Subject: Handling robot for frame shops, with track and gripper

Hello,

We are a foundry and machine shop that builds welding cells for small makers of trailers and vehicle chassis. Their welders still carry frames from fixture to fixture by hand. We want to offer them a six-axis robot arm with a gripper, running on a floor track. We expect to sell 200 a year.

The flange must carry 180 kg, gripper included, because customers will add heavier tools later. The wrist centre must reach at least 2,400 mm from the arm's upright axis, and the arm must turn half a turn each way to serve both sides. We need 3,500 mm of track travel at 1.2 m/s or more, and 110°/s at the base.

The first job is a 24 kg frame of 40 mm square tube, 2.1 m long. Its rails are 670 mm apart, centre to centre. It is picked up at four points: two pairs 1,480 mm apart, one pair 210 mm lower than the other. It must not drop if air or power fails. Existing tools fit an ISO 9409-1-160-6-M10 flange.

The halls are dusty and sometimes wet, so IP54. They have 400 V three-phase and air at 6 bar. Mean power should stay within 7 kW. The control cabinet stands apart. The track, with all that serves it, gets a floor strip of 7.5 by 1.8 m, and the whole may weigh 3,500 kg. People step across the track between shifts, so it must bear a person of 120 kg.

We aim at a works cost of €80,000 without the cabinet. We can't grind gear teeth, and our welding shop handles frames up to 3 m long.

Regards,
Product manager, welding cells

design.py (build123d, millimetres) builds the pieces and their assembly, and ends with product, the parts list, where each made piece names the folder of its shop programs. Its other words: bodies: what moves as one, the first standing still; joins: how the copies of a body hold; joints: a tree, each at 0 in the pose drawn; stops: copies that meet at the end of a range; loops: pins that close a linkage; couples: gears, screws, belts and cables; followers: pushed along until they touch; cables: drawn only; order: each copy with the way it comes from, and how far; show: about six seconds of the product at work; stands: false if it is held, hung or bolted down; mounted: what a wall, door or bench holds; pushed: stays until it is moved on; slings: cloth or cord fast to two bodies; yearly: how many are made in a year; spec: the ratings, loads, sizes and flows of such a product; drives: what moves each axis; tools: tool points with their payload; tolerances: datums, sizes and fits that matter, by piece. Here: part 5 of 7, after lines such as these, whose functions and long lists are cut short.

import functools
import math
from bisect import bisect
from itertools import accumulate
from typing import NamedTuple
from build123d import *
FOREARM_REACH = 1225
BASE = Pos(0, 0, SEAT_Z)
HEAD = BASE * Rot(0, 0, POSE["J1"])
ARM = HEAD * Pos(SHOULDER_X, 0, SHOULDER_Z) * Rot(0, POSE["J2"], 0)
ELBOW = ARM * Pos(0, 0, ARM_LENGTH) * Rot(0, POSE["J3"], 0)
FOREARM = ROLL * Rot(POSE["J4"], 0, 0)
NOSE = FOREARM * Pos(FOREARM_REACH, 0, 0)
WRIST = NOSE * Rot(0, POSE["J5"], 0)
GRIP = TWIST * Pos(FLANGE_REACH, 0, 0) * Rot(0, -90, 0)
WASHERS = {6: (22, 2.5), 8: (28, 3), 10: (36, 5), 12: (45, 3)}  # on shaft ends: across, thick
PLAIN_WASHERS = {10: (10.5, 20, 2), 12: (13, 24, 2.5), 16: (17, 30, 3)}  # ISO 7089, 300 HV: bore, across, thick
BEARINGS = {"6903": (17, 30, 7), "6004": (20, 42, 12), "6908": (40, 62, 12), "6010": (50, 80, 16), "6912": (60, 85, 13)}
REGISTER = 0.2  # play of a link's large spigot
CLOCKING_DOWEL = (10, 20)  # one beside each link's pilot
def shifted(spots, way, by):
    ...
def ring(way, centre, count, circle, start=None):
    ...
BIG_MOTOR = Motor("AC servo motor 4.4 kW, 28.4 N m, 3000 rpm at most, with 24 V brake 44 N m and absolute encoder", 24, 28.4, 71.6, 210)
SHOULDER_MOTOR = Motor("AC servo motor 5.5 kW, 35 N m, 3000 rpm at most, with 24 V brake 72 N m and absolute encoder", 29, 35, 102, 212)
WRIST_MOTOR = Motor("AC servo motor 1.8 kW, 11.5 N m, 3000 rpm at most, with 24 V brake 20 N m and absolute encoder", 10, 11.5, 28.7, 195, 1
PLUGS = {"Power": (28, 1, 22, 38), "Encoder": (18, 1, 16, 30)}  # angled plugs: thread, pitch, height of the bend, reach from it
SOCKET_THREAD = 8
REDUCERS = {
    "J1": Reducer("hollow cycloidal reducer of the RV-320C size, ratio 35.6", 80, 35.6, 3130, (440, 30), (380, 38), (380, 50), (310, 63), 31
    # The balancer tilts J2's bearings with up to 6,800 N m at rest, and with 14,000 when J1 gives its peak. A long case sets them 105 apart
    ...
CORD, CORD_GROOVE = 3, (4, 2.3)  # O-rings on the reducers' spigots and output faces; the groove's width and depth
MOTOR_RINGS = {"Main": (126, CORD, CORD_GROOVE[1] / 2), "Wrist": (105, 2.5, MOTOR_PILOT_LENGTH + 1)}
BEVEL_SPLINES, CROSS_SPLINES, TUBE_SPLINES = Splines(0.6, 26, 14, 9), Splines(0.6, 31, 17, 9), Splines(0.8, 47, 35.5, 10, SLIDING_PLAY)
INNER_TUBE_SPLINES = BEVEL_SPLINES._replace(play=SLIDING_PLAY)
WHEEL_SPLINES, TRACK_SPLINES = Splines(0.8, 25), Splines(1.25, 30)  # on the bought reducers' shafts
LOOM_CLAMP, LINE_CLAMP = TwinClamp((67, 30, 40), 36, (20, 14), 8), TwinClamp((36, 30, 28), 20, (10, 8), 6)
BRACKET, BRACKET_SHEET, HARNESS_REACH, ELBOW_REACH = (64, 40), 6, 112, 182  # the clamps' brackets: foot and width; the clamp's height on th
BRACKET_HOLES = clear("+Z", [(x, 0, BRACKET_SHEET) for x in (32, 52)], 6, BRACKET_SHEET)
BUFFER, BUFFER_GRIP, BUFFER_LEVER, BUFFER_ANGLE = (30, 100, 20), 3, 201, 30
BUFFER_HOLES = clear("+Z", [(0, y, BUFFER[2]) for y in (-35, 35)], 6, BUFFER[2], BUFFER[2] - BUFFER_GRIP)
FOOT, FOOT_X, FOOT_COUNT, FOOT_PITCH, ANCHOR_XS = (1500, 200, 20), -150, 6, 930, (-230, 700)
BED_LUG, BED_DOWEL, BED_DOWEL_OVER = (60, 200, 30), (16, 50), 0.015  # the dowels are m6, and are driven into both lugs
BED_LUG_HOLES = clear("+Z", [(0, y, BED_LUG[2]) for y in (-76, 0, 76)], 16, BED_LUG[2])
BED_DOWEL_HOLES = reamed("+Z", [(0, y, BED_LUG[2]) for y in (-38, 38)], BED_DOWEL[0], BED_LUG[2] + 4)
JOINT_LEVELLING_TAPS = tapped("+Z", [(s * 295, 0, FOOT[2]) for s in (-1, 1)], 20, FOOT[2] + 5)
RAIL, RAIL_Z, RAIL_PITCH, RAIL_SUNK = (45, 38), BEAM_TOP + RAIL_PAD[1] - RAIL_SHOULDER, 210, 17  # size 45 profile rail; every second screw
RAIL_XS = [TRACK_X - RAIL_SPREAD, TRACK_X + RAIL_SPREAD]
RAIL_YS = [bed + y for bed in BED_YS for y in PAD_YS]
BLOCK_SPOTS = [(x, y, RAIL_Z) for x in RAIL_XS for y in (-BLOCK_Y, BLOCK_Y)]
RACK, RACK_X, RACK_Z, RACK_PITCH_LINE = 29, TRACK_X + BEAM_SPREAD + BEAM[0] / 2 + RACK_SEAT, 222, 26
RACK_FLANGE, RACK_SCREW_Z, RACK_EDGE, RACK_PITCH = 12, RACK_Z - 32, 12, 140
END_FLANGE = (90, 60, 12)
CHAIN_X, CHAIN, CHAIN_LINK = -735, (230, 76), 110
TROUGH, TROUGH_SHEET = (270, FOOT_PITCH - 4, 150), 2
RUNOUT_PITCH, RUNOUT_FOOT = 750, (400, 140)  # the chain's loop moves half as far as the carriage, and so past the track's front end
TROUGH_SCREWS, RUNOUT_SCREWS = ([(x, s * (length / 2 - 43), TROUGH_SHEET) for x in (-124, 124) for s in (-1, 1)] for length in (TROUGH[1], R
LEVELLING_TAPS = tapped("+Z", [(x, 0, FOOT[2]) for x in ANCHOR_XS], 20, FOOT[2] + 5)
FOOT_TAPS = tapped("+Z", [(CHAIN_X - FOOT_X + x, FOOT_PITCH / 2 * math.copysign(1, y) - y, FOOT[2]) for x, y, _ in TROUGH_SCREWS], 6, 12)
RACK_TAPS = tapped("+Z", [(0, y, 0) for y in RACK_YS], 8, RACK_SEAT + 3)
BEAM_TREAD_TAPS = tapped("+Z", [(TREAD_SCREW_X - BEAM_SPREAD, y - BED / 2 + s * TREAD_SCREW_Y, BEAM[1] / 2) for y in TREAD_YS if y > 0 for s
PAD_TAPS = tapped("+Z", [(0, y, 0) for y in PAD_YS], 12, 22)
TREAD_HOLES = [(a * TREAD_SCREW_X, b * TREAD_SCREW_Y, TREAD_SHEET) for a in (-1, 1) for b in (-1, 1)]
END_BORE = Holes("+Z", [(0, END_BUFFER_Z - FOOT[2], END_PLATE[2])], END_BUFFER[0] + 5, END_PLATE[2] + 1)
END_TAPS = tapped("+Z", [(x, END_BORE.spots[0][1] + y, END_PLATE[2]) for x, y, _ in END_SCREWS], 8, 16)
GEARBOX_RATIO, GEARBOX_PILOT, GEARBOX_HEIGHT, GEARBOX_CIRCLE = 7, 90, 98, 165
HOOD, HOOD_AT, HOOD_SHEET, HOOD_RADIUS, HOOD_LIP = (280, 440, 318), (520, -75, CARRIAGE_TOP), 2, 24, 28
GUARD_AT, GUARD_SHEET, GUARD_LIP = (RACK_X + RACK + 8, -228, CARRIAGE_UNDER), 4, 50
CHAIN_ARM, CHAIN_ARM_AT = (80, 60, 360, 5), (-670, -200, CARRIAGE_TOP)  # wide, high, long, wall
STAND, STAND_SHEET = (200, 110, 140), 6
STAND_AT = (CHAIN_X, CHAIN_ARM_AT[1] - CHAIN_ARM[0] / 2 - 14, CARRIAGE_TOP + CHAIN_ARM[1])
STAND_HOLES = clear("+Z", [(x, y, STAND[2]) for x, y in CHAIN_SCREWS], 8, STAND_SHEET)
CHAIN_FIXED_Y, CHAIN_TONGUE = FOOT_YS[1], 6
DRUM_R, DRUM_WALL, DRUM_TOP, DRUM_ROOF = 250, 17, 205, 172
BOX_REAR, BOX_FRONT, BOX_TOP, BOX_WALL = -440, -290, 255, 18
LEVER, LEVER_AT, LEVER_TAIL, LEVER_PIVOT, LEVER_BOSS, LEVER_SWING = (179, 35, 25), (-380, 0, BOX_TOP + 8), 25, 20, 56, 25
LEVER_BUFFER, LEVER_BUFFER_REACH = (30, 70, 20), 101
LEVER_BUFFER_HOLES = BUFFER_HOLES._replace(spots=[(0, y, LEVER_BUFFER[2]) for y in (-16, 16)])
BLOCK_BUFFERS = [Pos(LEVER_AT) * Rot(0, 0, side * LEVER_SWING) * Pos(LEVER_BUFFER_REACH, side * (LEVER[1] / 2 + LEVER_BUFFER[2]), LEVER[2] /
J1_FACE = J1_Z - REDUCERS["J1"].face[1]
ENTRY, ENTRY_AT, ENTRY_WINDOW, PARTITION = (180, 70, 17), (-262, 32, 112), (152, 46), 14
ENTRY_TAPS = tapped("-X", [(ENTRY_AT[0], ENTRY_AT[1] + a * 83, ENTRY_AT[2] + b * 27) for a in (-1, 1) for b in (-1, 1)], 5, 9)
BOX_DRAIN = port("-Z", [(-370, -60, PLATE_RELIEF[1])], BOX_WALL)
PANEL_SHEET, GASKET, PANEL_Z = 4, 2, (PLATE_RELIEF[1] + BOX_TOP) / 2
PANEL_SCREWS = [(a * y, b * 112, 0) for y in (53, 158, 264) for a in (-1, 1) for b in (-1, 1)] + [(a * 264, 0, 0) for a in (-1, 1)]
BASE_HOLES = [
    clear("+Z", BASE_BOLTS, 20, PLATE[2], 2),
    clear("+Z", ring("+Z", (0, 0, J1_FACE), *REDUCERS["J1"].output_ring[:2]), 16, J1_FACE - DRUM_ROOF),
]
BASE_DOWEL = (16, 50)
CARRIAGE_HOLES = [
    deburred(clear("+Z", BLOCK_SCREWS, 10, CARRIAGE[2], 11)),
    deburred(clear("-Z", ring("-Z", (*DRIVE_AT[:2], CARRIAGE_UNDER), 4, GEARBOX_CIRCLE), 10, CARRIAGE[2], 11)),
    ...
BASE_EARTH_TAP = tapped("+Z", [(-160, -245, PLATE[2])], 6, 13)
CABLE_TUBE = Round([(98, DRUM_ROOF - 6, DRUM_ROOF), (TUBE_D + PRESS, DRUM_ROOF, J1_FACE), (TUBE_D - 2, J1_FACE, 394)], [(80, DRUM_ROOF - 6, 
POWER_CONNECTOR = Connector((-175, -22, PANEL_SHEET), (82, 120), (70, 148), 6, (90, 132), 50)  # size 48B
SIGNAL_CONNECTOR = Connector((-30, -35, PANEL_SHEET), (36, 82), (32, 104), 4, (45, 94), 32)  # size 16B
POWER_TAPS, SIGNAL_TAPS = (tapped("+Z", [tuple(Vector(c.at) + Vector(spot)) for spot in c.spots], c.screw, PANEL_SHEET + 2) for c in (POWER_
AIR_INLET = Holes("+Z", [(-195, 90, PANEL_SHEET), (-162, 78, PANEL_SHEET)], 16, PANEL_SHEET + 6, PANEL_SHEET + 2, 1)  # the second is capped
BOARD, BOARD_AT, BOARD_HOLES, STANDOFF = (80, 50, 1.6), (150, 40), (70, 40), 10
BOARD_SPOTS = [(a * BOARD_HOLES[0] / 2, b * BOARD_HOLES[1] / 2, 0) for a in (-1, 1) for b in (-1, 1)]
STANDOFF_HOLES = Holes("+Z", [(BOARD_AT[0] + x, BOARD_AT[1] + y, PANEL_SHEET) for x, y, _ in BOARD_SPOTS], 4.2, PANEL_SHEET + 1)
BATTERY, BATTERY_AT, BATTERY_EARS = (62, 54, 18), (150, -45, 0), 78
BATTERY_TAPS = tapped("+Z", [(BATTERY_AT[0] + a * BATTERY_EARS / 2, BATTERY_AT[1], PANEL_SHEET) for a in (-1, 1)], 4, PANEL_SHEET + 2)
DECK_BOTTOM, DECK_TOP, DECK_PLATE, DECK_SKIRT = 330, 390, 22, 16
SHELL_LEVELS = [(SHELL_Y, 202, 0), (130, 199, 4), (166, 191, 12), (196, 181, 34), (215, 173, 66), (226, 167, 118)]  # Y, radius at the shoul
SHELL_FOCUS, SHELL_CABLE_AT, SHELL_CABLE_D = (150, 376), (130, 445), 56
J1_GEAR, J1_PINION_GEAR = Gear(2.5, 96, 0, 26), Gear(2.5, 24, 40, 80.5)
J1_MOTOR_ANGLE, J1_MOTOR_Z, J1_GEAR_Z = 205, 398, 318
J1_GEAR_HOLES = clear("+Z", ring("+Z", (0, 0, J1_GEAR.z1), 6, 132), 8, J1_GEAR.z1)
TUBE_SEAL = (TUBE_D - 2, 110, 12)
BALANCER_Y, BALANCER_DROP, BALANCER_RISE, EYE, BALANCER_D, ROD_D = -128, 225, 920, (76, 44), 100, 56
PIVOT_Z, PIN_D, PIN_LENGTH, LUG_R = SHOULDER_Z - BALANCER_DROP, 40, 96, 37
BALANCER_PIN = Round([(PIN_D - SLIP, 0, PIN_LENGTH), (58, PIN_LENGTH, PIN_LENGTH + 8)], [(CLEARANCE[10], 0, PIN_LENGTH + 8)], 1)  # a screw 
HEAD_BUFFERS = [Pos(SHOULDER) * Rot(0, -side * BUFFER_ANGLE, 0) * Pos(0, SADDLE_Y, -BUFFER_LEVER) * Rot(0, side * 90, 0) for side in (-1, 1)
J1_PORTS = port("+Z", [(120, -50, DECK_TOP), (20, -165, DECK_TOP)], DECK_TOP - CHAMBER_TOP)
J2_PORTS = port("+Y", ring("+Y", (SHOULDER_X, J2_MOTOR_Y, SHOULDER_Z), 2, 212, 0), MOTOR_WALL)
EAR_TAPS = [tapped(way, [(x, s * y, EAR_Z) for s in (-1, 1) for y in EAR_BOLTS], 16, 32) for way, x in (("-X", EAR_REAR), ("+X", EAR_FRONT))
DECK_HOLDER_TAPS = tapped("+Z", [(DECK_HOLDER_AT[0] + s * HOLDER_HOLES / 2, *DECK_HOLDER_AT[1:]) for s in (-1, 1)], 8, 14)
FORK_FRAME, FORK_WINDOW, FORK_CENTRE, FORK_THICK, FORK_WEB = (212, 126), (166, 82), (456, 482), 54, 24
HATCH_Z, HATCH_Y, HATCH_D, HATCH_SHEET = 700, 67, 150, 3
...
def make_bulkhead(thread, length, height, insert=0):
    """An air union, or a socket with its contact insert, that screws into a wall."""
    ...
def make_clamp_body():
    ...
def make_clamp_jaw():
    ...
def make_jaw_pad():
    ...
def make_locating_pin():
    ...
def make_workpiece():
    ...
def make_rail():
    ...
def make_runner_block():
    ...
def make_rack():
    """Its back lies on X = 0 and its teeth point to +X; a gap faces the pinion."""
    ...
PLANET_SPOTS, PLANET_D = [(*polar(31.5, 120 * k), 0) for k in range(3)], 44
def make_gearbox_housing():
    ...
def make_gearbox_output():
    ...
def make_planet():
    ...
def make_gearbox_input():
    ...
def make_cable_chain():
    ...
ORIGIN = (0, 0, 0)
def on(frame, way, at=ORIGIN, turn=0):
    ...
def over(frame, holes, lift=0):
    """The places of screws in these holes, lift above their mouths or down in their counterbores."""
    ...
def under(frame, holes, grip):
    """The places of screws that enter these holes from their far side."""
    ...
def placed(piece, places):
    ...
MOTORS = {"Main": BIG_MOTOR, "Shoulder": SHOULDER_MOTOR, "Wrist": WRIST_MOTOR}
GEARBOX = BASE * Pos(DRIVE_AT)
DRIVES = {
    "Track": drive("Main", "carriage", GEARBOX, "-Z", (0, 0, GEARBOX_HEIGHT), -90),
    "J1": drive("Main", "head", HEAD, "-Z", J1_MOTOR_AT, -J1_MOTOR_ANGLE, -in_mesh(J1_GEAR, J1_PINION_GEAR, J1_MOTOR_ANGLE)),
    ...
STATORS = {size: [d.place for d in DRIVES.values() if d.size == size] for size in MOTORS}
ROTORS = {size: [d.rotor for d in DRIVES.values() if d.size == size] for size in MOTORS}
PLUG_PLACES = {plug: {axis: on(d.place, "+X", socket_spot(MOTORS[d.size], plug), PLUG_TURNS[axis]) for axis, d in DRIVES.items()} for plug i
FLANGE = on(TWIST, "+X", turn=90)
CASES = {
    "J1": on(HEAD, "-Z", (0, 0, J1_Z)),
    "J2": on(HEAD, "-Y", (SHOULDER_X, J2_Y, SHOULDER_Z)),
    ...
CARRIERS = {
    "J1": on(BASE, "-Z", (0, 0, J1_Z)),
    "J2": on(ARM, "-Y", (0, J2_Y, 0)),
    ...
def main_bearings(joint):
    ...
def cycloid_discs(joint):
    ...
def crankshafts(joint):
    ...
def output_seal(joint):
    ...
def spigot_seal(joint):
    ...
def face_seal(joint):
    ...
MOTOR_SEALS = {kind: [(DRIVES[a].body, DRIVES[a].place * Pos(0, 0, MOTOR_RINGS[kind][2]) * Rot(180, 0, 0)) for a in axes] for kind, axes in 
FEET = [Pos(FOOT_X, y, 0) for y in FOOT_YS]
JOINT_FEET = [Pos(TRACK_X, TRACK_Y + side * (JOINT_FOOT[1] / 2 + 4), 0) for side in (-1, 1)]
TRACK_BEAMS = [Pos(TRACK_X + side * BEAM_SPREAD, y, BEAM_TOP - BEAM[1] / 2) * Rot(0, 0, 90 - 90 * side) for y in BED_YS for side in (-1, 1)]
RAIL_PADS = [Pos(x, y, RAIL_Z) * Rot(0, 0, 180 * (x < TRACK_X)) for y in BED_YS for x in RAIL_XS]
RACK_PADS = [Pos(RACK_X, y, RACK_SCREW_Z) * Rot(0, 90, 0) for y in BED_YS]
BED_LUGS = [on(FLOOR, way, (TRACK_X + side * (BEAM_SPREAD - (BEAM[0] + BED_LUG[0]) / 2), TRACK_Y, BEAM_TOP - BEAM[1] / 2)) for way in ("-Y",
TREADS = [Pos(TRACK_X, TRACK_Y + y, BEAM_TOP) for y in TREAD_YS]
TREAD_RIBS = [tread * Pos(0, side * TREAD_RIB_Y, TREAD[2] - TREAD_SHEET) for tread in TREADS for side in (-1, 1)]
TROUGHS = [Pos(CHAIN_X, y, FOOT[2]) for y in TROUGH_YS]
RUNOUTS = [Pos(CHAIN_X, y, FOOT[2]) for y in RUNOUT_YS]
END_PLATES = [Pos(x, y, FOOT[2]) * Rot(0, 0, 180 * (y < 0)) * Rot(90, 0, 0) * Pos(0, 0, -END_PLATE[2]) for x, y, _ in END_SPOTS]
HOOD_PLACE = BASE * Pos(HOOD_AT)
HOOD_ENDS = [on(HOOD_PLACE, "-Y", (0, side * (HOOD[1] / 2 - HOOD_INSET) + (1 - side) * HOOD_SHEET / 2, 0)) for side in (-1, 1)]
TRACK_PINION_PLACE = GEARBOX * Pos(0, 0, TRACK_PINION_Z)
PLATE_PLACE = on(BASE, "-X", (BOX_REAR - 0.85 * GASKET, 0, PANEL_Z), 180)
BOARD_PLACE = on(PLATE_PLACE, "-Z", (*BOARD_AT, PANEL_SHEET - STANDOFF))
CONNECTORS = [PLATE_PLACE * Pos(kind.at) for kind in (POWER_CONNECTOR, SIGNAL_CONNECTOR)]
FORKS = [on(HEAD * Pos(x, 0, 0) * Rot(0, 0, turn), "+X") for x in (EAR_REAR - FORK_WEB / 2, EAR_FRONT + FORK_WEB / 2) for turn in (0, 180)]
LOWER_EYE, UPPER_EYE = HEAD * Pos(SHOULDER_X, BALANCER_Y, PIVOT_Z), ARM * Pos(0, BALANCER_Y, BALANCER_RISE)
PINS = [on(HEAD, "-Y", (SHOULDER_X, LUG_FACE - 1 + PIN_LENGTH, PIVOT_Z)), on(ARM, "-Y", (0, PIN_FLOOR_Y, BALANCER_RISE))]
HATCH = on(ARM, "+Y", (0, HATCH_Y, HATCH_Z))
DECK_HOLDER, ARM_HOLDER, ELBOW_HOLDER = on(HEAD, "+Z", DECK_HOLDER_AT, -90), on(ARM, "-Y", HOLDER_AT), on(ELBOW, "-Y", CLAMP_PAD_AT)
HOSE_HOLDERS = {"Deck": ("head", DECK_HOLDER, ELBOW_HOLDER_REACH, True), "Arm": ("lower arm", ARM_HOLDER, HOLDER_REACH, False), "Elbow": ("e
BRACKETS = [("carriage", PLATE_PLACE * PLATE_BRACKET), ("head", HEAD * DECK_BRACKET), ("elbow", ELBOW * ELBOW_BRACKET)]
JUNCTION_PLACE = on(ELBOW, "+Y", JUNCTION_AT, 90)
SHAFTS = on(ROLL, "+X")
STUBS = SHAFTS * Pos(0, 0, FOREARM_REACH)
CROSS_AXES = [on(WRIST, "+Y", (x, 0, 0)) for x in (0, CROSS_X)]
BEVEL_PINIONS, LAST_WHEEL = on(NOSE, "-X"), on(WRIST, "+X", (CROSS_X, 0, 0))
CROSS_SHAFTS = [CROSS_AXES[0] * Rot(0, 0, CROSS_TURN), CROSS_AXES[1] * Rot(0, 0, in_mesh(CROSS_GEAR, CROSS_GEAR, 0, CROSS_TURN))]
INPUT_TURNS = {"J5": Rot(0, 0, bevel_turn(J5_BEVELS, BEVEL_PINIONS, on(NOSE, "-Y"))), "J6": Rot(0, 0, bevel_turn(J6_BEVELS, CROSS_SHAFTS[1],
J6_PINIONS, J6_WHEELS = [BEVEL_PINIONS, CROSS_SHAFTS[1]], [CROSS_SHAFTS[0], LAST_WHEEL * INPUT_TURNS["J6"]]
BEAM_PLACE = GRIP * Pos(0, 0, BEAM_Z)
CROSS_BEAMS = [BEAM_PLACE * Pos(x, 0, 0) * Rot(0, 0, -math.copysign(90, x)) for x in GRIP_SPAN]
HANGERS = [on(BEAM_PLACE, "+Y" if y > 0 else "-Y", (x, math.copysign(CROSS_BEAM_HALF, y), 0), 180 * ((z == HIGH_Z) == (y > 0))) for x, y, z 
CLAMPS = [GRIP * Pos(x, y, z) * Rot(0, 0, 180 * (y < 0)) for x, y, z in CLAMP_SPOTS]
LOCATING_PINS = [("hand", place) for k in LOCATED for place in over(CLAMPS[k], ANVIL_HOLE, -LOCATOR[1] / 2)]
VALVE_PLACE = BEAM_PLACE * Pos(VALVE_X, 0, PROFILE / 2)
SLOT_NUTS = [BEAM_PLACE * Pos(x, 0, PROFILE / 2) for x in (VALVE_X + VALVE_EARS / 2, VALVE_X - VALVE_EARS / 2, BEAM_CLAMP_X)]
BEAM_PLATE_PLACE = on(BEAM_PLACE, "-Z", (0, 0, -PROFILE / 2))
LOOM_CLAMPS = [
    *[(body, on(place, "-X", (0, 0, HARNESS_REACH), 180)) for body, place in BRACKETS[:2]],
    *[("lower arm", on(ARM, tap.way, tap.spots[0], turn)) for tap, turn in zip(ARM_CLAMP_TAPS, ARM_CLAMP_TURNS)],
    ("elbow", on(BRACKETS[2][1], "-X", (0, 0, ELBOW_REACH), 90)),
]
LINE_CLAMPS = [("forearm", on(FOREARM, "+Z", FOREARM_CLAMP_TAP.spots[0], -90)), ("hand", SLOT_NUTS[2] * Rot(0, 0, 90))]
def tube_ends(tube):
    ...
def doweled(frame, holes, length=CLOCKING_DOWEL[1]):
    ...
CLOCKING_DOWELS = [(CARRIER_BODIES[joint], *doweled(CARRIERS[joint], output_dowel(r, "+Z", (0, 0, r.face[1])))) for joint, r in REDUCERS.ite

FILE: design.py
# Lip seals shut the grease in wherever a shaft leaves the elbow's gear case or the wrist: sizes, body, seat, and the place of the open side.
SHAFT_SEALS = {
    "Rear hub seal": (HUB_SEALS["Rear"], "elbow", "Elbow casing-1", on(SHAFTS, "-Z", (0, 0, HUB_X - 1))),
    "Front hub seal": (HUB_SEALS["Front"], "forearm", "J4 reducer carrier-1", SHAFTS * Pos(0, 0, HUB_SEAL_XS[1])),
    "Sleeve seal": (SLEEVE_SEAL, "forearm", "Input sleeve-1", on(STUBS, "-Z", (0, 0, SLEEVE_BEARING - 1.5))),
    "Stub seal": (STUB_SEAL, "J5 shaft", "J5 stub shaft-1", on(STUBS, "-Z", (0, 0, STUB_SEAL_SEAT))),
    "Cheek seal": (CHEEK_SEAL, "forearm", "Wrist body-1", on(NOSE, "+Y", (0, NOSE_HALF - CHEEK_SEAL[2], 0))),
}


def shaft_seal(name):
    (shaft, seat, width), _, _, place = SHAFT_SEALS[name]
    return place * make_lip_seal(shaft, seat + REGISTER, width)


# Ball bearings: the bodies of the outer and the inner ring, and the place.
BALL_BEARINGS = {
    "6010": [("elbow", "J5 shaft", SHAFTS * Pos(0, 0, HUB_X))],
    "6908": [("forearm", "J5 shaft", SHAFTS * Pos(0, 0, z)) for z in (HUB_BEARING_X, FOREARM_REACH + SLEEVE_BEARING, FOREARM_REACH + SLEEVE.inner[2][1])],
    "6903": [("J5 shaft", "J6 rotor", STUBS * Pos(0, 0, STUB_BEARING))],
    "6912": [("forearm", "wrist", on(NOSE, "+Y", (0, CHEEK_BEARING_Y, 0)))],
    "6004": [("wrist", f"cross shaft {k}", axis * Pos(0, 0, z)) for k, axis in enumerate(CROSS_AXES, 1) for z in CROSS_BEARINGS],
}


def bearing_rings(number, outer):
    return placed(make_bearing_ring(number, outer), [place for _, _, place in BALL_BEARINGS[number]])


# Parallel keys: the shaft's size, and the body, shaft and seat of each copy.
SHAFT_KEYS = {
    "Hub key": (48, [("J5 shaft", SHAFTS, J5_HUB_KEY)]),
    "Pinion key": (J5_PINION_SEAT, [("J5 shaft", STUBS, J5_STUB_KEY)]),
}


def keys(name):
    shaft, seats = SHAFT_KEYS[name]
    return placed(make_key(shaft, seats[0][2]), [frame * Pos(seat.a[0], 0, (seat.a[2] + seat.b[2]) / 2) for _, frame, seat in seats])


# End washers, by the screw's size: the body and the face on which each lies.
BEVEL_FRONTS = [front for front in J6_BEVELS.fronts for _ in range(2)]
END_WASHERS = {
    12: [("track pinion", TRACK_PINION_PLACE * Rot(180, 0, 0)), ("J1 rotor", DRIVES["J1"].rotor * Pos(0, 0, J1_PINION_GEAR.z1))],
    10: [("J4 rotor", DRIVES["J4"].rotor * Pos(0, 0, J4_PINION_GEAR.z1)), ("J5 rotor", DRIVES["J5"].rotor * Pos(0, 0, J5_PINION_END))],
    8: [("J5 input", on(CASES["J5"], "-Z", (0, 0, SHAFT_INPUTS["J5"][2]))), *[(f"cross shaft {k}", shaft * Pos(0, 0, CROSS_GEAR.z1)) for k, shaft in enumerate(CROSS_SHAFTS, 1)]],
    6: [(body, on(gear, "-Z", (0, 0, front))) for body, gear, front in zip(("J6 rotor", "cross shaft 2", "cross shaft 1", "J6 input"), J6_PINIONS + J6_WHEELS, BEVEL_FRONTS)],
}


def end_washers(size):
    return placed(make_washer(size), [place for _, place in END_WASHERS[size]])


def end_screws(size, first=0, last=None):
    return [(body, place * Pos(0, 0, WASHERS[size][1])) for body, place in END_WASHERS[size][first:last]]


def held(body, *places):
    return [(body, place) for some in places for place in some]


def motor_screws(*axes):
    return [(DRIVES[a].body, on(DRIVES[a].place, "-Z", spot)) for a in axes for m in [MOTORS[DRIVES[a].size]] for spot in ring("+Z", (0, 0, -m.flange), 4, m.circle)]


def case_screws(joint):
    return over(CASES[joint], case_holes(REDUCERS[joint]))


def carrier_screws(joint, grip):
    return over(CARRIERS[joint], output_taps(REDUCERS[joint]), grip)


EARTH_LUGS = held("carriage", [place * Rot(0, 0, turn) for taps, turn in ((CARRIAGE_HOLES[6], 180), (BASE_EARTH_TAP, -110)) for place in over(BASE, taps)])  # on bare spots
BUFFERS = held("head", [HEAD * place for place in HEAD_BUFFERS]) + held("elbow", [ELBOW * place for place in ELBOW_BUFFERS])
LEVER_BUFFERS = held("carriage", [BASE * place for place in BLOCK_BUFFERS])
# Plain washers, by the screw that lies on them: its size, the body and the places.
WASHER_SEATS = {
    "Fork": (16, held("head", *[over(HEAD, taps, FORK_WEB) for taps in EAR_TAPS])),
    "J4 carrier": (10, held("forearm", carrier_screws("J4", FOREARM_FLANGE))),
    "Wrist": (10, held("forearm", over(NOSE, NOSE_HOLES[0], FOREARM_FLANGE))),
    "J5 carrier": (12, held("wrist", over(WRIST, SIDE_HOLES[0]))),
    "Side plate": (SIDE_SCREW, held("wrist", over(WRIST, SIDE_HOLES[1]))),
}


def washers(name):
    size, copies = WASHER_SEATS[name]
    return placed(make_plain_washer(size), [place for _, place in copies])


def on_washers(name, length):
    size, copies = WASHER_SEATS[name]
    return size, length, [(body, place * Pos(0, 0, PLAIN_WASHERS[size][2])) for body, place in copies]


def clamp_screws(clamp, copies, length):
    return clamp.screw, length, [(body, place * Pos(0, 0, clamp.size[2])) for body, place in copies]


# Every screw, set screw and nut is set with medium thread lock.
# Socket cap screws, class 12.9: thread, length, and the body and place of each copy.
SCREWS = {
    "Rail screw": (12, 40, held("track", [Pos(x, y, RAIL_Z + RAIL[1] - RAIL_SUNK) for x in RAIL_XS for y in RAIL_YS])),
    "Rack screw": (8, 25, held("track", *[over(pad, RACK_TAPS, RACK_FLANGE) for pad in RACK_PADS])),
    "Bed bolt": (16, 80, held("track", *[over(lug, BED_LUG_HOLES) for lug in BED_LUGS[:2]])),
    "End buffer screw": (8, 25, held("track", *[over(plate, END_TAPS, END_FLANGE[2]) for plate in END_PLATES])),
    "Tread screw": (6, 12, held("track", [tread * Pos(spot) for tread in TREADS for spot in TREAD_HOLES])),
    "Trough screw": (6, 12, held("track", [trough * Pos(x, y, z + TROUGH_SHEET * (k > 0)) for k, trough in enumerate(TROUGHS) for x, y, z in TROUGH_SCREWS], [trough * Pos(spot) for trough in RUNOUTS for spot in RUNOUT_SCREWS])),

    "Chain foot screw": (8, 20, held("track", [TROUGHS[1] * Pos(x, y, z + CHAIN_TONGUE) for x, y, z in TROUGH_CHAIN_HOLES])),
    "Chain head screw": (8, 20, held("carriage", over(BASE * Pos(STAND_AT), STAND_HOLES, CHAIN_TONGUE))),
    "Block screw": (10, 40, held("carriage", over(BASE, CARRIAGE_HOLES[0]))),
    "Gearbox screw": (10, 45, held("carriage", over(BASE, CARRIAGE_HOLES[1]))),
    "Base bolt": (20, 70, held("carriage", over(BASE, BASE_HOLES[0]))),
    "Hood screw": (6, 12, held("carriage", over(BASE, CARRIAGE_HOLES[3], HOOD_SHEET))),
    "Chain arm screw": (10, 25, held("carriage", over(BASE, CARRIAGE_HOLES[4], CHAIN_ARM[3]))),
    "Guard screw": (6, 16, held("carriage", over(BASE, CARRIAGE_HOLES[5], GUARD_SHEET))),
    "Plate screw": (6, 16, held("carriage", [PLATE_PLACE * Pos(x, y, PANEL_SHEET) for x, y, _ in PANEL_SCREWS])),
    "Connector screw": (4, 8, held("carriage", over(PLATE_PLACE, SIGNAL_TAPS, EAR))),
    "Power connector screw": (6, 10, held("carriage", over(PLATE_PLACE, POWER_TAPS, EAR))),
    "Plate bracket screw": (6, 10, held("carriage", over(BRACKETS[0][1], BRACKET_HOLES))),
    "Bracket screw": (6, 16, [(body, place) for body, bracket in BRACKETS[1:] for place in over(bracket, BRACKET_HOLES)]),
    "Loom clamp screw": clamp_screws(LOOM_CLAMP, LOOM_CLAMPS, 50),
    "Line clamp screw": clamp_screws(LINE_CLAMP, LINE_CLAMPS, 40),
    "Buffer screw": (6, 16, [(body, place) for body, pad in BUFFERS for place in over(pad, BUFFER_HOLES)]),
    "Lever buffer screw": (6, 16, [(body, place) for body, pad in LEVER_BUFFERS for place in over(pad, LEVER_BUFFER_HOLES)]),
    "Entry screw": (5, 25, held("carriage", over(BASE, ENTRY_TAPS, ENTRY[2]))),
    "Battery screw": (4, 8, held("carriage", under(PLATE_PLACE, BATTERY_TAPS, PANEL_SHEET + EAR))),
    "Board screw": (3, 8, held("carriage", [BOARD_PLACE * Pos(x, y, BOARD[2]) for x, y, _ in BOARD_SPOTS])),
    "Earth screw": (6, 12, [(body, lug * Pos(0, 0, EARTH_LUG[1])) for body, lug in EARTH_LUGS]),
    "Main motor screw": (12, 35, motor_screws("Track", "J1", "J2", "J3")),
    "Wrist motor screw": (8, 25, motor_screws("J4", "J5", "J6")),
    "J1 case screw": (12, 50, held("head", case_screws("J1"))),
    "J1 carrier screw": (16, 50, held("carriage", carrier_screws("J1", J1_FACE - DRUM_ROOF))),
    "J1 gear screw": (8, 40, held("J1 input", over(HEAD * Pos(0, 0, J1_GEAR_Z), J1_GEAR_HOLES))),
    "Fork screw": on_washers("Fork", 55),
    "J2 case screw": (12, 45, held("head", case_screws("J2"))),
    "J2 carrier screw": (16, 55, held("lower arm", over(ARM, ARM_HOLES[0]))),
    "J3 case screw": (12, 45, held("elbow", case_screws("J3"))),
    "J3 carrier screw": (16, 50, held("lower arm", over(ARM, ARM_HOLES[1]))),
    "Input screw": (12, 70, [(f"{joint} rotor", CASES[joint] * Pos(0, 0, floor + SOCKET_SCREW_GRIP)) for joint, floor in SOCKET_INPUTS.items()]),
    "Pin screw": (10, 120, [(body, pin * Pos(0, 0, BALANCER_PIN.outer[-1][2])) for body, pin in zip(("head", "lower arm"), PINS)]),
    "Hatch screw": (6, 12, held("lower arm", over(ARM, HATCH_TAPS, HATCH_SHEET))),
    "Holder screw": (8, 20, held("head", over(HEAD, DECK_HOLDER_TAPS, HOLDER_PLATE)) + held("lower arm", over(ARM, HOLDER_TAPS, HOLDER_PLATE)) + held("elbow", over(ELBOW, CLAMP_PAD_TAPS, HOLDER_PLATE))),
    "Hose clamp screw": (6, 25, [(body, *over(place, holder_tap(*kind), (HOLDER_LUGS[1] + HOLDER_SLIT) / 2)) for body, place, *kind in HOSE_HOLDERS.values()]),
    "Junction box screw": (6, 12, held("elbow", over(ELBOW, JUNCTION_TAPS, EAR))),
    "Socket plate screw": (5, 10, held("elbow", over(ELBOW, SOCKET_PLATE_TAPS, SOCKET_SHEET))),
    "J4 case screw": (8, 35, held("elbow", case_screws("J4"))),
    "Coupling screw": (6, 20, held("J6 rotor", over(SHAFTS, J6_COUPLING_HOLE))),
    "J4 gear screw": (6, 25, held("J4 input", over(SHAFTS * Pos(0, 0, J4_GEAR_X), J4_GEAR_HOLES))),
    "J4 carrier screw": on_washers("J4 carrier", 40),
    "Wrist screw": on_washers("Wrist", 45),
    "Sleeve screw": (6, 20, held("forearm", over(STUBS, SLEEVE_HOLES))),
    "J5 case screw": (8, 30, held("forearm", case_screws("J5"))),
    "J5 carrier screw": on_washers("J5 carrier", 35),
    "Side plate screw": on_washers("Side plate", 45),
    "Trunnion screw": (6, 20, held("wrist", *[over(axis, TRUNNION_HOLES) for axis in CROSS_AXES])),
    "Cover screw": (6, 20, held("wrist", over(WRIST, COVER_HOLES))),
    "J6 case screw": (8, 30, held("wrist", case_screws("J6"))),
    "J6 carrier screw": (8, 16, held("hand", over(FLANGE, FLANGE_HOLES[0]))),
    "End screw M12": (12, 25, end_screws(12)),
    "J4 pinion screw": (10, 45, end_screws(10, 0, 1)),
    "J5 pinion screw": (10, 25, end_screws(10, 1)),
    "End screw M8": (8, 20, end_screws(8)),
    "End screw M6": (6, 16, end_screws(6)),
    "Adapter screw": (10, 35, held("hand", over(GRIP, ADAPTER_HOLES[0]))),
    "Beam screw": (8, 110, held("hand", over(BEAM_PLATE_PLACE, BEAM_PLATE_HOLES))),
    "Valve screw": (6, 12, held("hand", [nut * Pos(0, 0, EAR) for nut in SLOT_NUTS[:2]])),
    "Cross beam screw": (8, 90, held("hand", *[over(beam, CROSS_BEAM_HOLES[0]) for beam in CROSS_BEAMS])),
    "Hanger screw": (8, 30, held("hand", *[over(hanger, HANGER_HOLES[0]) for hanger in HANGERS])),
    "Clamp screw": (10, 35, held("hand", *[over(clamp, CLAMP_TAPS, HANGER[2]) for clamp in CLAMPS])),
}


def screws(name):
    size, length, copies = SCREWS[name]
    return placed(make_cap_screw(size, length), [place for _, place in copies])


# Set screws: thread, length, body, and the place of the tip.
SET_SCREWS = {
    "J5 tube set screw": (4, 6, "J5 shaft", on(SHAFTS, "+X", (TUBE_SPLINES.neck / 2, 0, J5_TUBE[2] + TUBE_SCREW_Z))),
    "J6 tube set screw": (4, 5, "J6 rotor", on(SHAFTS, "+X", (INNER_TUBE_SPLINES.neck / 2, 0, J6_TUBE[2] + TUBE_SCREW_Z))),
}


def set_screw(name):
    size, length, _, tip = SET_SCREWS[name]
    return tip * Pos(0, 0, length) * make_set_screw(size, length)


GREASE_PLUGS = [
    *held("head", over(HEAD, J1_PORTS), over(HEAD, J2_PORTS)),
    *held("lower arm", *[over(ARM, ports) for ports in ARM_PORTS]),
    *held("elbow", over(ELBOW, J3_PORTS), over(ELBOW, J4_PORTS)),
    *held("forearm", over(NOSE, NOSE_PORTS)),
    *held("wrist", over(WRIST, SIDE_PORT), over(WRIST, COVER_PORTS), *[over(WRIST, ports) for ports in J6_PORTS]),
]
CHAIN_NUTS = held("carriage", under(BASE * Pos(STAND_AT), STAND_HOLES, STAND_SHEET))
END_BUFFERS = [place for plate in END_PLATES for place in over(plate, END_BORE)]
BED_NUTS = held("track", *[over(lug, BED_LUG_HOLES) for lug in BED_LUGS[2:]])
BED_DOWELS = held("track", *[over(lug, BED_DOWEL_HOLES, -BED_LUG[2] - BED_DOWEL[1] / 2) for lug in BED_LUGS[:2]])
LEVELLER = (20, 40)  # the feet are levelled on these, then grouted and anchored
LEVELLING_SCREWS = held("track", *[over(foot, LEVELLING_TAPS, LEVELLER[1] - FOOT[2]) for foot in FEET], *[over(foot, JOINT_LEVELLING_TAPS, LEVELLER[1] - FOOT[2]) for foot in JOINT_FEET])
SHELL_GROMMET = on(HEAD, "+Y", (SHELL_CABLE_AT[0], SHELL_LEVELS[-1][0], SHELL_CABLE_AT[1]))
ARM_GROMMETS = held("lower arm", [on(ARM, "-X", (x, 0, z)) for x, z in HARNESS_WINDOWS])
ELBOW_GROMMET = on(ELBOW, "-Y", WEB_WINDOWS["-Y"], 90)
USER_SOCKET, AIR_UNION = (20, 14, 30), (16, 8, 32)  # thread, its length, height
SOCKET_CAPS = over(ELBOW, SOCKET_TAPS, SOCKET_SHEET + USER_SOCKET[2])


if __name__ == "__main__":
    assembly = Compound(children=[
        *placed(make_foot_plate(), FEET),  # Foot plate
        *placed(make_joint_foot(), JOINT_FEET),  # Joint foot
        *placed(make_track_beam(), TRACK_BEAMS),  # Track beam
        *placed(make_rail_pad(), RAIL_PADS),  # Rail pad
        *placed(make_rack_pad(), RACK_PADS),  # Rack pad
        *placed(make_bed_lug(), BED_LUGS),  # Bed lug
        *placed(make_dowel(*BED_DOWEL, BED_DOWEL_OVER), [place for _, place in BED_DOWELS]),  # Bed dowel
        *placed(make_nut(16), [place for _, place in BED_NUTS]),  # Bed nut
        *placed(make_set_screw(*LEVELLER), [place for _, place in LEVELLING_SCREWS]),  # Levelling screw
        *placed(make_end_plate(), END_PLATES),  # End plate
        *placed(make_end_buffer(), END_BUFFERS),  # End buffer
        *placed(make_tread_cover(), TREADS),  # Tread cover
        *placed(make_tread_rib(), TREAD_RIBS),  # Tread rib
        *placed(make_chain_trough(), TROUGHS),  # Chain trough
        *placed(make_glide_shelf(), [trough * Pos(0, 0, TROUGH_SHEET) for trough in TROUGHS[1:]]),  # Glide shelf
        *placed(make_runout_trough(), RUNOUTS),  # Runout trough
        *placed(make_runout_foot(), [trough * Pos(0, -RUNOUT_PITCH / 2, -FOOT[2]) for trough in RUNOUTS]),  # Runout foot
        *placed(make_rail(), [Pos(x, 0, RAIL_Z) for x in RAIL_XS]),  # Rail
        *placed(make_runner_block(), [Pos(spot) for spot in BLOCK_SPOTS]),  # Runner block
        Pos(RACK_X, 0, RACK_Z) * make_rack(),  # Rack-1
        Pos(CHAIN_X, 0, 0) * make_cable_chain(),  # Cable chain-1
        *placed(make_nut(8), [place for _, place in CHAIN_NUTS]),  # Chain nut
        BASE * make_carriage(),  # Carriage-1
        GEARBOX * make_gearbox_housing(),  # Gearbox housing-1
        GEARBOX * make_gearbox_input(),  # Gearbox input-1
        GEARBOX * make_gearbox_output(),  # Gearbox output-1
        *placed(make_planet(), [GEARBOX * Pos(spot) for spot in PLANET_SPOTS]),  # Gearbox planet
        TRACK_PINION_PLACE * make_track_pinion(),  # Track pinion-1
        HOOD_PLACE * make_motor_hood(),  # Motor hood-1
        *placed(make_hood_end(), HOOD_ENDS),  # Hood end
        BASE * Pos(GUARD_AT) * make_pinion_guard(),  # Pinion guard-1
        BASE * Pos(CHAIN_ARM_AT) * make_chain_arm(),  # Chain arm-1
        BASE * Pos(STAND_AT) * make_chain_stand(),  # Chain stand-1
        BASE * make_base(),  # Base-1
        *placed(make_dowel(*BASE_DOWEL), doweled(BASE, CARRIAGE_HOLES[7], BASE_DOWEL[1])),  # Base dowel
        *placed(make_diamond_pin(*CLOCKING_DOWEL), [place for _, place in CLOCKING_DOWELS]),  # Clocking dowel
        BASE * make_cable_tube(),  # Cable tube-1
        BASE * make_cable_entry(),  # Cable entry-1
        over(BASE, BOX_DRAIN)[0] * make_port_fitting(bore=5),  # Drain plug-1
        *placed(make_buffer(LEVER_BUFFER, LEVER_BUFFER_HOLES), [place for _, place in LEVER_BUFFERS]),  # Lever buffer
        BASE * Pos(0, 0, CABLE_TUBE.outer[-1][2]) * make_grommet(*GROMMETS["Tube"]),  # Tube grommet-1
        BASE * Pos(LEVER_AT) * make_stop_lever(),  # Stop lever-1
        BASE * Pos(LEVER_AT) * make_shoulder_screw(),  # Lever screw-1
        *placed(make_earth_lug(), [place for _, place in EARTH_LUGS]),  # Earth lug
        on(BASE, "-X", (BOX_REAR, 0, PANEL_Z)) * make_plate_gasket(),  # Plate gasket-1
        PLATE_PLACE * make_connector_plate(),  # Connector plate-1
        CONNECTORS[0] * make_connector(POWER_CONNECTOR),  # Power connector-1
        CONNECTORS[1] * make_connector(SIGNAL_CONNECTOR),  # Base connector-1
        PLATE_PLACE * Pos(AIR_INLET.spots[1]) * make_air_cap(),  # Air cap-1
        *placed(make_bracket(HARNESS_REACH), [place for _, place in BRACKETS[:2]]),  # Harness bracket
        BRACKETS[2][1] * make_bracket(ELBOW_REACH),  # Elbow bracket-1
        *placed(make_twin_clamp(LOOM_CLAMP), [place for _, place in LOOM_CLAMPS]),  # Loom clamp
        *placed(make_twin_clamp(LINE_CLAMP), [place for _, place in LINE_CLAMPS]),  # Line clamp
        PLATE_PLACE * Pos(AIR_INLET.spots[0]) * make_bulkhead(*AIR_UNION),  # Air inlet-1
        *placed(bar(STANDOFF_HOLES.d, 0, STANDOFF, 3), under(PLATE_PLACE, STANDOFF_HOLES, 0)),  # Standoff
        BOARD_PLACE * make_battery_board(),  # Battery board-1
        on(PLATE_PLACE, "-Z", BATTERY_AT) * make_battery_pack(),  # Battery pack-1
        HEAD * make_head(),  # Head-1
        HEAD * Pos(0, 0, DECK_TOP - TUBE_SEAL[2]) * make_lip_seal(*TUBE_SEAL),  # Tube seal-1
        SHELL_GROMMET * make_grommet(*GROMMETS["Shell"]),  # Shell grommet-1
        *placed(make_fork_bracket(), FORKS),  # Fork bracket
        HEAD * Pos(0, 0, J1_GEAR_Z) * make_j1_gear(),  # J1 gear-1
        DRIVES["J1"].rotor * make_j1_pinion(),  # J1 pinion-1
        LOWER_EYE * make_balancer_cylinder(),  # Balancer cylinder-1
        LOWER_EYE * make_balancer_rod(),  # Balancer rod-1
        over(LOWER_EYE, CHARGING_PORT)[0] * make_port_fitting(cap=12),  # Charging valve-1
        *placed(bar(EYE_BUSH, -EYE[1] / 2, EYE[1] / 2, PIN_D), [on(eye, "+Y") for eye in (LOWER_EYE, UPPER_EYE)]),  # Balancer bush
        *placed(make_balancer_pin(), PINS),  # Balancer pin
        *placed(make_buffer(BUFFER, BUFFER_HOLES), [place for _, place in BUFFERS]),  # Buffer
        ARM * make_lower_arm(),  # Lower arm-1
        *placed(make_closed_grommet(*GROMMETS["Arm"], LOOM_YS, LOOM_CLAMP.cables), [place for _, place in ARM_GROMMETS]),  # Arm grommet
        HATCH * make_hatch_cover(),  # Hatch cover-1
        DECK_HOLDER * make_hose_holder(*HOSE_HOLDERS["Deck"][2:]),  # Deck hose holder-1
        ARM_HOLDER * make_hose_holder(*HOSE_HOLDERS["Arm"][2:]),  # Arm hose holder-1
        ELBOW * make_elbow_casing(),  # Elbow casing-1
        ELBOW_HOLDER * make_hose_holder(*HOSE_HOLDERS["Elbow"][2:]),  # Elbow hose holder-1
        JUNCTION_PLACE * make_junction_box(),  # Junction box-1

        ELBOW_GROMMET * make_closed_grommet(*GROMMETS["Elbow"], SOCKET_LEAD_ZS, [SOCKET_LEAD] * len(SOCKET_SPOTS)),  # Elbow grommet-1
        on(ELBOW, "-Y", (0, SOCKET_Y + SOCKET_SHEET, 0)) * make_socket_plate(),  # Socket plate-1
        *placed(make_bulkhead(*USER_SOCKET, insert=18), over(ELBOW, SOCKET_TAPS, SOCKET_SHEET)),  # User socket
        SOCKET_CAPS[0] * make_socket_cap(USER_SOCKET[0] + 1),  # Socket cap-1
        *placed(make_socket_cap(USER_SOCKET[0] + 1, 5), SOCKET_CAPS[1:]),  # Dust cap
        SHAFTS * Pos(0, 0, J4_GEAR_X) * make_j4_gear(),  # J4 gear-1
        DRIVES["J4"].rotor * make_j4_pinion(),  # J4 pinion-1
        SHAFTS * Pos(0, 0, J5_GEAR_X) * make_j5_gear(),  # J5 gear-1
        DRIVES["J5"].rotor * make_j5_pinion(),  # J5 pinion-1
        SHAFTS * make_j5_hub(),  # J5 hub-1
        SHAFTS * make_j6_coupling(),  # J6 coupling-1
        FOREARM * make_forearm(),  # Forearm-1
        SHAFTS * make_drive_tube(J5_TUBE),  # J5 drive tube-1
        *placed(make_tube_end(J5_TUBE_END, TUBE_SPLINES, J5_TUBE_TAP), tube_ends(J5_TUBE)),  # J5 tube end
        SHAFTS * make_drive_tube(J6_TUBE),  # J6 drive tube-1
        *placed(make_tube_end(J6_TUBE_END, INNER_TUBE_SPLINES, J6_TUBE_TAP), tube_ends(J6_TUBE)),  # J6 tube end
        NOSE * make_wrist_body(),  # Wrist body-1
        STUBS * make_input_sleeve(),  # Input sleeve-1
        STUBS * make_j5_stub_shaft(),  # J5 stub shaft-1
        STUBS * make_j6_stub_shaft(),  # J6 stub shaft-1
        STUBS * Pos(0, 0, STUB_BEARING) * make_snap_ring(*SNAP_RINGS["Shaft"]),  # Shaft snap ring-1
        STUBS * Pos(0, 0, STUB_BEARING) * make_snap_ring(*SNAP_RINGS["Bore"]),  # Bore snap ring-1
        on(STUBS, "-Z", (0, 0, PINION_RING_GROOVE.z0)) * make_snap_ring(*SNAP_RINGS["Pinion"]),  # Pinion snap ring-1
        STUBS * Pos(0, 0, NEEDLE_SEAT) * make_needle_bearing(),  # Needle bearing-1
        shaft_seal("Rear hub seal"),  # Rear hub seal-1
        shaft_seal("Front hub seal"),  # Front hub seal-1
        shaft_seal("Sleeve seal"),  # Sleeve seal-1
        shaft_seal("Stub seal"),  # Stub seal-1
        shaft_seal("Cheek seal"),  # Cheek seal-1
        BEVEL_PINIONS * make_bevel_gear(J5_BEVELS, False, J5_PINION_SEAT),  # J5 bevel pinion-1
        on(NOSE, "-Y") * INPUT_TURNS["J5"] * make_bevel_gear(J5_BEVELS, True, WHEEL_SPLINES),  # J5 bevel wheel-1
        *placed(make_bevel_gear(J6_BEVELS, False, BEVEL_SPLINES), J6_PINIONS),  # J6 bevel pinion
        *placed(make_bevel_gear(J6_BEVELS, True, BEVEL_SPLINES), J6_WHEELS),  # J6 bevel wheel
        WRIST * make_tilt_housing(),  # Tilt housing-1
        WRIST * make_side_plate(),  # Side plate-1
        on(WRIST, "-Y", (SIDE_DOWEL_X, SIDE_Y + SIDE_DOWEL[1] / 2, 0)) * make_dowel(*SIDE_DOWEL),  # Side plate dowel-1
        WRIST * make_gear_cover(),  # Gear cover-1
        *placed(make_trunnion(), CROSS_AXES),  # Trunnion
        *placed(make_cross_shaft(), CROSS_SHAFTS),  # Cross shaft
        *placed(bar(BEVEL_SHIM[1], J6_BEVELS.backs[1], CROSS_BEARINGS[0], BEVEL_SHIM[0] + 0.1), CROSS_AXES),  # Bevel shim
        *placed(make_cross_gear(), CROSS_SHAFTS),  # Cross gear
        FLANGE * make_tool_flange(),  # Tool flange-1
        FLANGE * Pos(FLANGE_PIN_AT) * Pos(0, 0, -FLANGE_DOWEL[1] / 2) * make_diamond_pin(*FLANGE_DOWEL),  # Flange dowel-1
        FLANGE * Pos(0, 0, FLANGE_X + 3) * make_sealing_cap(*FLANGE_CAP),  # Flange cap-1
        GRIP * make_gripper_adapter(),  # Gripper adapter-1
        BEAM_PLACE * make_main_beam(),  # Main beam-1
        BEAM_PLATE_PLACE * make_beam_plate(),  # Beam plate-1
        *placed(make_cross_beam(), CROSS_BEAMS),  # Cross beam
        *placed(make_clamp_hanger(), HANGERS),  # Clamp hanger
        *placed(make_clamp_body(), CLAMPS),  # Clamp body
        *placed(make_clamp_jaw(), CLAMPS),  # Clamp jaw
        *placed(make_jaw_pad(), CLAMPS),  # Jaw pad
        *placed(make_locating_pin(), [place for _, place in LOCATING_PINS]),  # Locating pin
        *placed(make_slot_nut(), SLOT_NUTS),  # Slot nut
        VALVE_PLACE * make_valve_block(),  # Valve block-1
        GRIP * make_workpiece(),  # Workpiece-1
        *placed(make_motor_housing(BIG_MOTOR), STATORS["Main"]),  # Main motor housing
        *placed(make_motor_stator(BIG_MOTOR), STATORS["Main"]),  # Main motor stator
        *placed(make_motor_rotor(BIG_MOTOR), ROTORS["Main"]),  # Main motor rotor
        *placed(make_motor_brake(BIG_MOTOR), STATORS["Main"]),  # Main motor brake
        *placed(make_motor_encoder(BIG_MOTOR), STATORS["Main"]),  # Main motor encoder
        *placed(make_motor_housing(SHOULDER_MOTOR), STATORS["Shoulder"]),  # Shoulder motor housing
        *placed(make_motor_stator(SHOULDER_MOTOR), STATORS["Shoulder"]),  # Shoulder motor stator
        *placed(make_motor_rotor(SHOULDER_MOTOR), ROTORS["Shoulder"]),  # Shoulder motor rotor
        *placed(make_motor_brake(SHOULDER_MOTOR), STATORS["Shoulder"]),  # Shoulder motor brake
        *placed(make_motor_encoder(SHOULDER_MOTOR), STATORS["Shoulder"]),  # Shoulder motor encoder
        *placed(make_motor_housing(WRIST_MOTOR), STATORS["Wrist"]),  # Wrist motor housing
        *placed(make_motor_stator(WRIST_MOTOR), STATORS["Wrist"]),  # Wrist motor stator
        *placed(make_motor_rotor(WRIST_MOTOR), ROTORS["Wrist"]),  # Wrist motor rotor
        *placed(make_motor_brake(WRIST_MOTOR), STATORS["Wrist"]),  # Wrist motor brake
        *placed(make_motor_encoder(WRIST_MOTOR), STATORS["Wrist"]),  # Wrist motor encoder
        *placed(make_o_ring(*MOTOR_RINGS["Main"][:2]), [place for _, place in MOTOR_SEALS["Main"]]),  # Main motor O-ring
        *placed(make_o_ring(*MOTOR_RINGS["Wrist"][:2]), [place for _, place in MOTOR_SEALS["Wrist"]]),  # Wrist motor O-ring
        *placed(make_plug("Power"), PLUG_PLACES["Power"].values()),  # Power plug
        *placed(make_plug("Encoder"), PLUG_PLACES["Encoder"].values()),  # Encoder plug
        CASES["J1"] * make_reducer_case(REDUCERS["J1"]),  # J1 reducer case-1
        CARRIERS["J1"] * make_reducer_carrier(REDUCERS["J1"]),  # J1 reducer carrier-1
        CASES["J1"] * make_reducer_input("J1"),  # J1 reducer input-1
        *main_bearings("J1"),  # J1 main bearing
        *cycloid_discs("J1"),  # J1 cycloid disc
        *crankshafts("J1"),  # J1 crankshaft
        output_seal("J1"),  # J1 output seal-1
        spigot_seal("J1"),  # J1 O-ring-1
        face_seal("J1"),  # J1 face O-ring-1
        CASES["J2"] * make_reducer_case(REDUCERS["J2"]),  # J2 reducer case-1
        CARRIERS["J2"] * make_reducer_carrier(REDUCERS["J2"]),  # J2 reducer carrier-1
        CASES["J2"] * make_reducer_input("J2"),  # J2 reducer input-1
        *main_bearings("J2"),  # J2 main bearing
        *cycloid_discs("J2"),  # J2 cycloid disc
        *crankshafts("J2"),  # J2 crankshaft
        output_seal("J2"),  # J2 output seal-1
        spigot_seal("J2"),  # J2 O-ring-1
        face_seal("J2"),  # J2 face O-ring-1
        CASES["J3"] * make_reducer_case(REDUCERS["J3"]),  # J3 reducer case-1
        CARRIERS["J3"] * make_reducer_carrier(REDUCERS["J3"]),  # J3 reducer carrier-1
        CASES["J3"] * make_reducer_input("J3"),  # J3 reducer input-1
        *main_bearings("J3"),  # J3 main bearing
        *cycloid_discs("J3"),  # J3 cycloid disc
        *crankshafts("J3"),  # J3 crankshaft
        output_seal("J3"),  # J3 output seal-1
        spigot_seal("J3"),  # J3 O-ring-1
        face_seal("J3"),  # J3 face O-ring-1
        CASES["J4"] * make_reducer_case(REDUCERS["J4"]),  # J4 reducer case-1
        CARRIERS["J4"] * make_reducer_carrier(REDUCERS["J4"]),  # J4 reducer carrier-1
        CASES["J4"] * make_reducer_input("J4"),  # J4 reducer input-1
        *main_bearings("J4"),  # J4 main bearing
        *cycloid_discs("J4"),  # J4 cycloid disc
        *crankshafts("J4"),  # J4 crankshaft
        output_seal("J4"),  # J4 output seal-1
        spigot_seal("J4"),  # J4 O-ring-1
        face_seal("J4"),  # J4 face O-ring-1
        CASES["J5"] * make_reducer_case(REDUCERS["J5"]),  # J5 reducer case-1
        CARRIERS["J5"] * make_reducer_carrier(REDUCERS["J5"]),  # J5 reducer carrier-1
        CASES["J5"] * INPUT_TURNS["J5"] * make_reducer_input("J5"),  # J5 reducer input-1
        *main_bearings("J5"),  # J5 main bearing
        *cycloid_discs("J5"),  # J5 cycloid disc
        *crankshafts("J5"),  # J5 crankshaft
        output_seal("J5"),  # J5 output seal-1
        spigot_seal("J5"),  # J5 O-ring-1
        face_seal("J5"),  # J5 face O-ring-1
        CASES["J6"] * make_reducer_case(REDUCERS["J6"]),  # J6 reducer case-1
        CARRIERS["J6"] * make_reducer_carrier(REDUCERS["J6"]),  # J6 reducer carrier-1
        CASES["J6"] * INPUT_TURNS["J6"] * make_reducer_input("J6"),  # J6 reducer input-1
        *main_bearings("J6"),  # J6 main bearing
        *cycloid_discs("J6"),  # J6 cycloid disc
        *crankshafts("J6"),  # J6 crankshaft
        output_seal("J6"),  # J6 output seal-1
        spigot_seal("J6"),  # J6 O-ring-1
        face_seal("J6"),  # J6 face O-ring-1
        *bearing_rings("6010", True),  # Bearing 6010 outer ring
        *bearing_rings("6010", False),  # Bearing 6010 inner ring
        *bearing_rings("6908", True),  # Bearing 6908 outer ring
        *bearing_rings("6908", False),  # Bearing 6908 inner ring
        *bearing_rings("6903", True),  # Bearing 6903 outer ring
        *bearing_rings("6903", False),  # Bearing 6903 inner ring
        *bearing_rings("6912", True),  # Bearing 6912 outer ring
        *bearing_rings("6912", False),  # Bearing 6912 inner ring
        *bearing_rings("6004", True),  # Bearing 6004 outer ring
        *bearing_rings("6004", False),  # Bearing 6004 inner ring
        *keys("Hub key"),  # Hub key
        *keys("Pinion key"),  # Pinion key
        *end_washers(12),  # End washer M12
        *end_washers(10),  # End washer M10
        *end_washers(8),  # End washer M8
        *end_washers(6),  # End washer M6
        *washers("Fork"),  # Fork washer
        *washers("J4 carrier"),  # J4 carrier washer
        *washers("Wrist"),  # Wrist washer
        *washers("J5 carrier"),  # J5 carrier washer
        *washers("Side plate"),  # Side plate washer
        *placed(make_grease_plug(), [place for _, place in GREASE_PLUGS]),  # Grease plug
        set_screw("J5 tube set screw"),  # J5 tube set screw-1
        set_screw("J6 tube set screw"),  # J6 tube set screw-1
        *screws("Rail screw"),  # Rail screw
        *screws("Rack screw"),  # Rack screw
        *screws("Bed bolt"),  # Bed bolt
        *screws("End buffer screw"),  # End buffer screw
        *screws("Tread screw"),  # Tread screw
        *screws("Trough screw"),  # Trough screw
        *screws("Chain foot screw"),  # Chain foot screw
        *screws("Chain head screw"),  # Chain head screw
        *screws("Block screw"),  # Block screw
        *screws("Gearbox screw"),  # Gearbox screw
        *screws("Base bolt"),  # Base bolt
        *screws("Hood screw"),  # Hood screw
        *screws("Chain arm screw"),  # Chain arm screw
        *screws("Guard screw"),  # Guard screw
        *screws("Plate screw"),  # Plate screw
        *screws("Connector screw"),  # Connector screw
        *screws("Power connector screw"),  # Power connector screw
        *screws("Plate bracket screw"),  # Plate bracket screw
        *screws("Bracket screw"),  # Bracket screw
        *screws("Loom clamp screw"),  # Loom clamp screw
        *screws("Line clamp screw"),  # Line clamp screw
        *screws("Buffer screw"),  # Buffer screw
        *screws("Lever buffer screw"),  # Lever buffer screw
        *screws("Entry screw"),  # Entry screw
        *screws("Battery screw"),  # Battery screw
        *screws("Board screw"),  # Board screw
        *screws("Earth screw"),  # Earth screw
        *screws("Main motor screw"),  # Main motor screw
        *screws("Wrist motor screw"),  # Wrist motor screw
        *screws("J1 case screw"),  # J1 case screw
        *screws("J1 carrier screw"),  # J1 carrier screw
        *screws("J1 gear screw"),  # J1 gear screw
        *screws("Fork screw"),  # Fork screw
        *screws("J2 case screw"),  # J2 case screw
        *screws("J2 carrier screw"),  # J2 carrier screw
        *screws("J3 case screw"),  # J3 case screw
        *screws("J3 carrier screw"),  # J3 carrier screw
        *screws("Input screw"),  # Input screw
        *screws("Pin screw"),  # Pin screw
        *screws("Hatch screw"),  # Hatch screw
        *screws("Holder screw"),  # Holder screw
        *screws("Hose clamp screw"),  # Hose clamp screw
        *screws("Junction box screw"),  # Junction box screw
        *screws("Socket plate screw"),  # Socket plate screw
        *screws("J4 case screw"),  # J4 case screw
        *screws("Coupling screw"),  # Coupling screw
        *screws("J4 gear screw"),  # J4 gear screw
        *screws("J4 carrier screw"),  # J4 carrier screw
        *screws("Wrist screw"),  # Wrist screw
        *screws("Sleeve screw"),  # Sleeve screw
        *screws("J5 case screw"),  # J5 case screw
        *screws("J5 carrier screw"),  # J5 carrier screw
        *screws("Side plate screw"),  # Side plate screw
        *screws("Trunnion screw"),  # Trunnion screw
        *screws("Cover screw"),  # Cover screw
        *screws("J6 case screw"),  # J6 case screw
        *screws("J6 carrier screw"),  # J6 carrier screw
        *screws("End screw M12"),  # End screw M12
        *screws("J4 pinion screw"),  # J4 pinion screw
        *screws("J5 pinion screw"),  # J5 pinion screw
        *screws("End screw M8"),  # End screw M8
        *screws("End screw M6"),  # End screw M6
        *screws("Adapter screw"),  # Adapter screw
        *screws("Beam screw"),  # Beam screw
        *screws("Valve screw"),  # Valve screw
        *screws("Cross beam screw"),  # Cross beam screw
        *screws("Hanger screw"),  # Hanger screw
        *screws("Clamp screw"),  # Clamp screw
    ])


# ---------------------------------------------------------------- the product
BLUE, ORANGE, GOLD, GREY, DARK = "#1765bd paint", "#d2640f paint", "#9a8045 paint", "#c4c6c8 paint", "#3a3c40 paint"
IRON, CAST_ALU, MILD, SHEET, GEAR_STEEL, SHAFT_STEEL = "ductile iron", "aluminium A356", "mild steel S235", "steel DC01", "case-hardening steel 16MnCr5", "steel C45"
ALU, EXTRUDED, ALLOY = "aluminium 6061-T6", "aluminium 6063-T6", "alloy steel 42CrMo4"


def threads(*sets):
    return [{"male": False, "d": h.d, "pitch": h.pitch, "from": list(spot), "to": list(end)} for h in sets if h.thread for spot, end in zip(h.spots, shifted(h.spots, h.way, -h.thread))]


def stud(d, pitch, start, end):
    return [{"male": True, "d": d, "pitch": pitch, "from": list(start), "to": list(end)}]


def made(name, material, finish, **more):
    return {name: {"folder": name.lower().replace(" ", "_"), "material": material, "finish": finish, **more}}


def bought(name, title, material, finish, kg, tapped_holes=(), **more):
    return {name: {"bought": title, "material": material, "finish": finish, "grams": round(1000 * kg), **({"threads": list(tapped_holes)} if tapped_holes else {}), **more}}


def motor_pieces(size):
    motor, black = MOTORS[size], "black paint"
    socket = lambda plug: stud(*PLUGS[plug][:2], *shifted([socket_spot(motor, plug)], "-X", SOCKET_THREAD), socket_spot(motor, plug))
    return {
        **bought(f"{size} motor housing", motor.name, "aluminium", black, 0.2 * motor.kg, socket("Power")),
        **bought(f"{size} motor stator", motor.name, "steel", "copper", 0.27 * motor.kg),
        **bought(f"{size} motor rotor", motor.name, "steel", "steel", 0.27 * motor.kg, threads(motor_end_tap(motor))),
        **bought(f"{size} motor brake", motor.name, "steel", black, 0.23 * motor.kg),
        **bought(f"{size} motor encoder", motor.name, "aluminium", black, 0.03 * motor.kg, socket("Encoder")),
    }


def reducer_pieces(joint):
    r = REDUCERS[joint]
    return {
        **bought(f"{joint} reducer case", r.name, "steel", BLUE, 0.32 * r.kg),
        **bought(f"{joint} reducer carrier", r.name, "steel", BLUE if joint == "J4" else "steel", 0.41 * r.kg, threads(output_taps(r))),
        **bought(f"{joint} reducer input", r.name, "steel", "steel", 0.04 * r.kg, [] if joint in SOCKET_INPUTS else threads(input_taps(joint))),
        **bought(f"{joint} main bearing", r.name, "steel", "chrome", 0.025 * r.kg),
        **bought(f"{joint} cycloid disc", r.name, "steel", "blackened steel", 0.074 * r.kg),
        **bought(f"{joint} crankshaft", r.name, "steel", "steel", 0.007 * r.kg),
        **bought(f"{joint} output seal", r.name, "rubber NBR", "black rubber", 0.002 * r.kg),
        f"{joint} O-ring": {"bought": f"ORING {spigot_ring_bore(r):g}x{CORD}"},
        f"{joint} face O-ring": {"bought": f"ORING {face_ring_bore(r)}x{CORD}"},
    }


def bearing_pieces(number):
    (bore, outside, width), rings = BEARINGS[number], (f"Bearing {number} outer ring", f"Bearing {number} inner ring")
    if number in ("6903", "6004"):
        return {name: {"bought": f"BEARING {number}"} for name in rings}
    kg = 4.3e-6 * (outside**2 - bore**2) * width
    return {name: bought(name, f"sealed ball bearing {number} C3, {bore} x {outside} x {width}", "steel", "steel", share * kg)[name] for name, share in zip(rings, (0.7, 0.3))}


def merged(tables):
    return {name: entry for table in tables for name, entry in table.items()}


GUIDE, GEARBOX_NAME = "profile rail guide size 45 with two runner blocks", f"planetary gearbox, ratio {GEARBOX_RATIO}, 600 N m, splined shaft"
BALANCER_NAME, CLAMP_NAME = "nitrogen gas spring balancer, delivered empty, 32 kN when charged to 130 bar, with PTFE-lined bushes", "pneumatic clamping cylinder with toggle arm, bore 50, 6 bar, 160 N m, with position switches"
BEVEL_NAMES = ["matched bevel gear pair, module {}, {} and {} teeth, hardened and lapped, bored to order".format(bevels.module, *bevels.teeth) for bevels in (J5_BEVELS, J6_BEVELS)]
PORT_STUD = stud(10, 1, ORIGIN, (0, 0, -GREASE_PLUG_LENGTH))
BRIGHT_SCREWS = ("Plate screw", "Fork screw", "Main motor screw", "Wrist motor screw")
PIECES = merged([
    made("Foot plate", MILD, GREY, threads=threads(FOOT_TAPS, LEVELLING_TAPS, CHAIN_FOOT_TAPS)),
    made("Joint foot", MILD, GREY, threads=threads(JOINT_LEVELLING_TAPS)),
    made("Track beam", MILD, GREY, threads=threads(BEAM_TREAD_TAPS)),
    made("Rail pad", MILD, GREY, threads=threads(PAD_TAPS)),
    made("Rack pad", MILD, GREY, threads=threads(RACK_TAPS)),
    made("Bed lug", MILD, GREY),
    made("End plate", MILD, GREY, threads=threads(END_TAPS)),
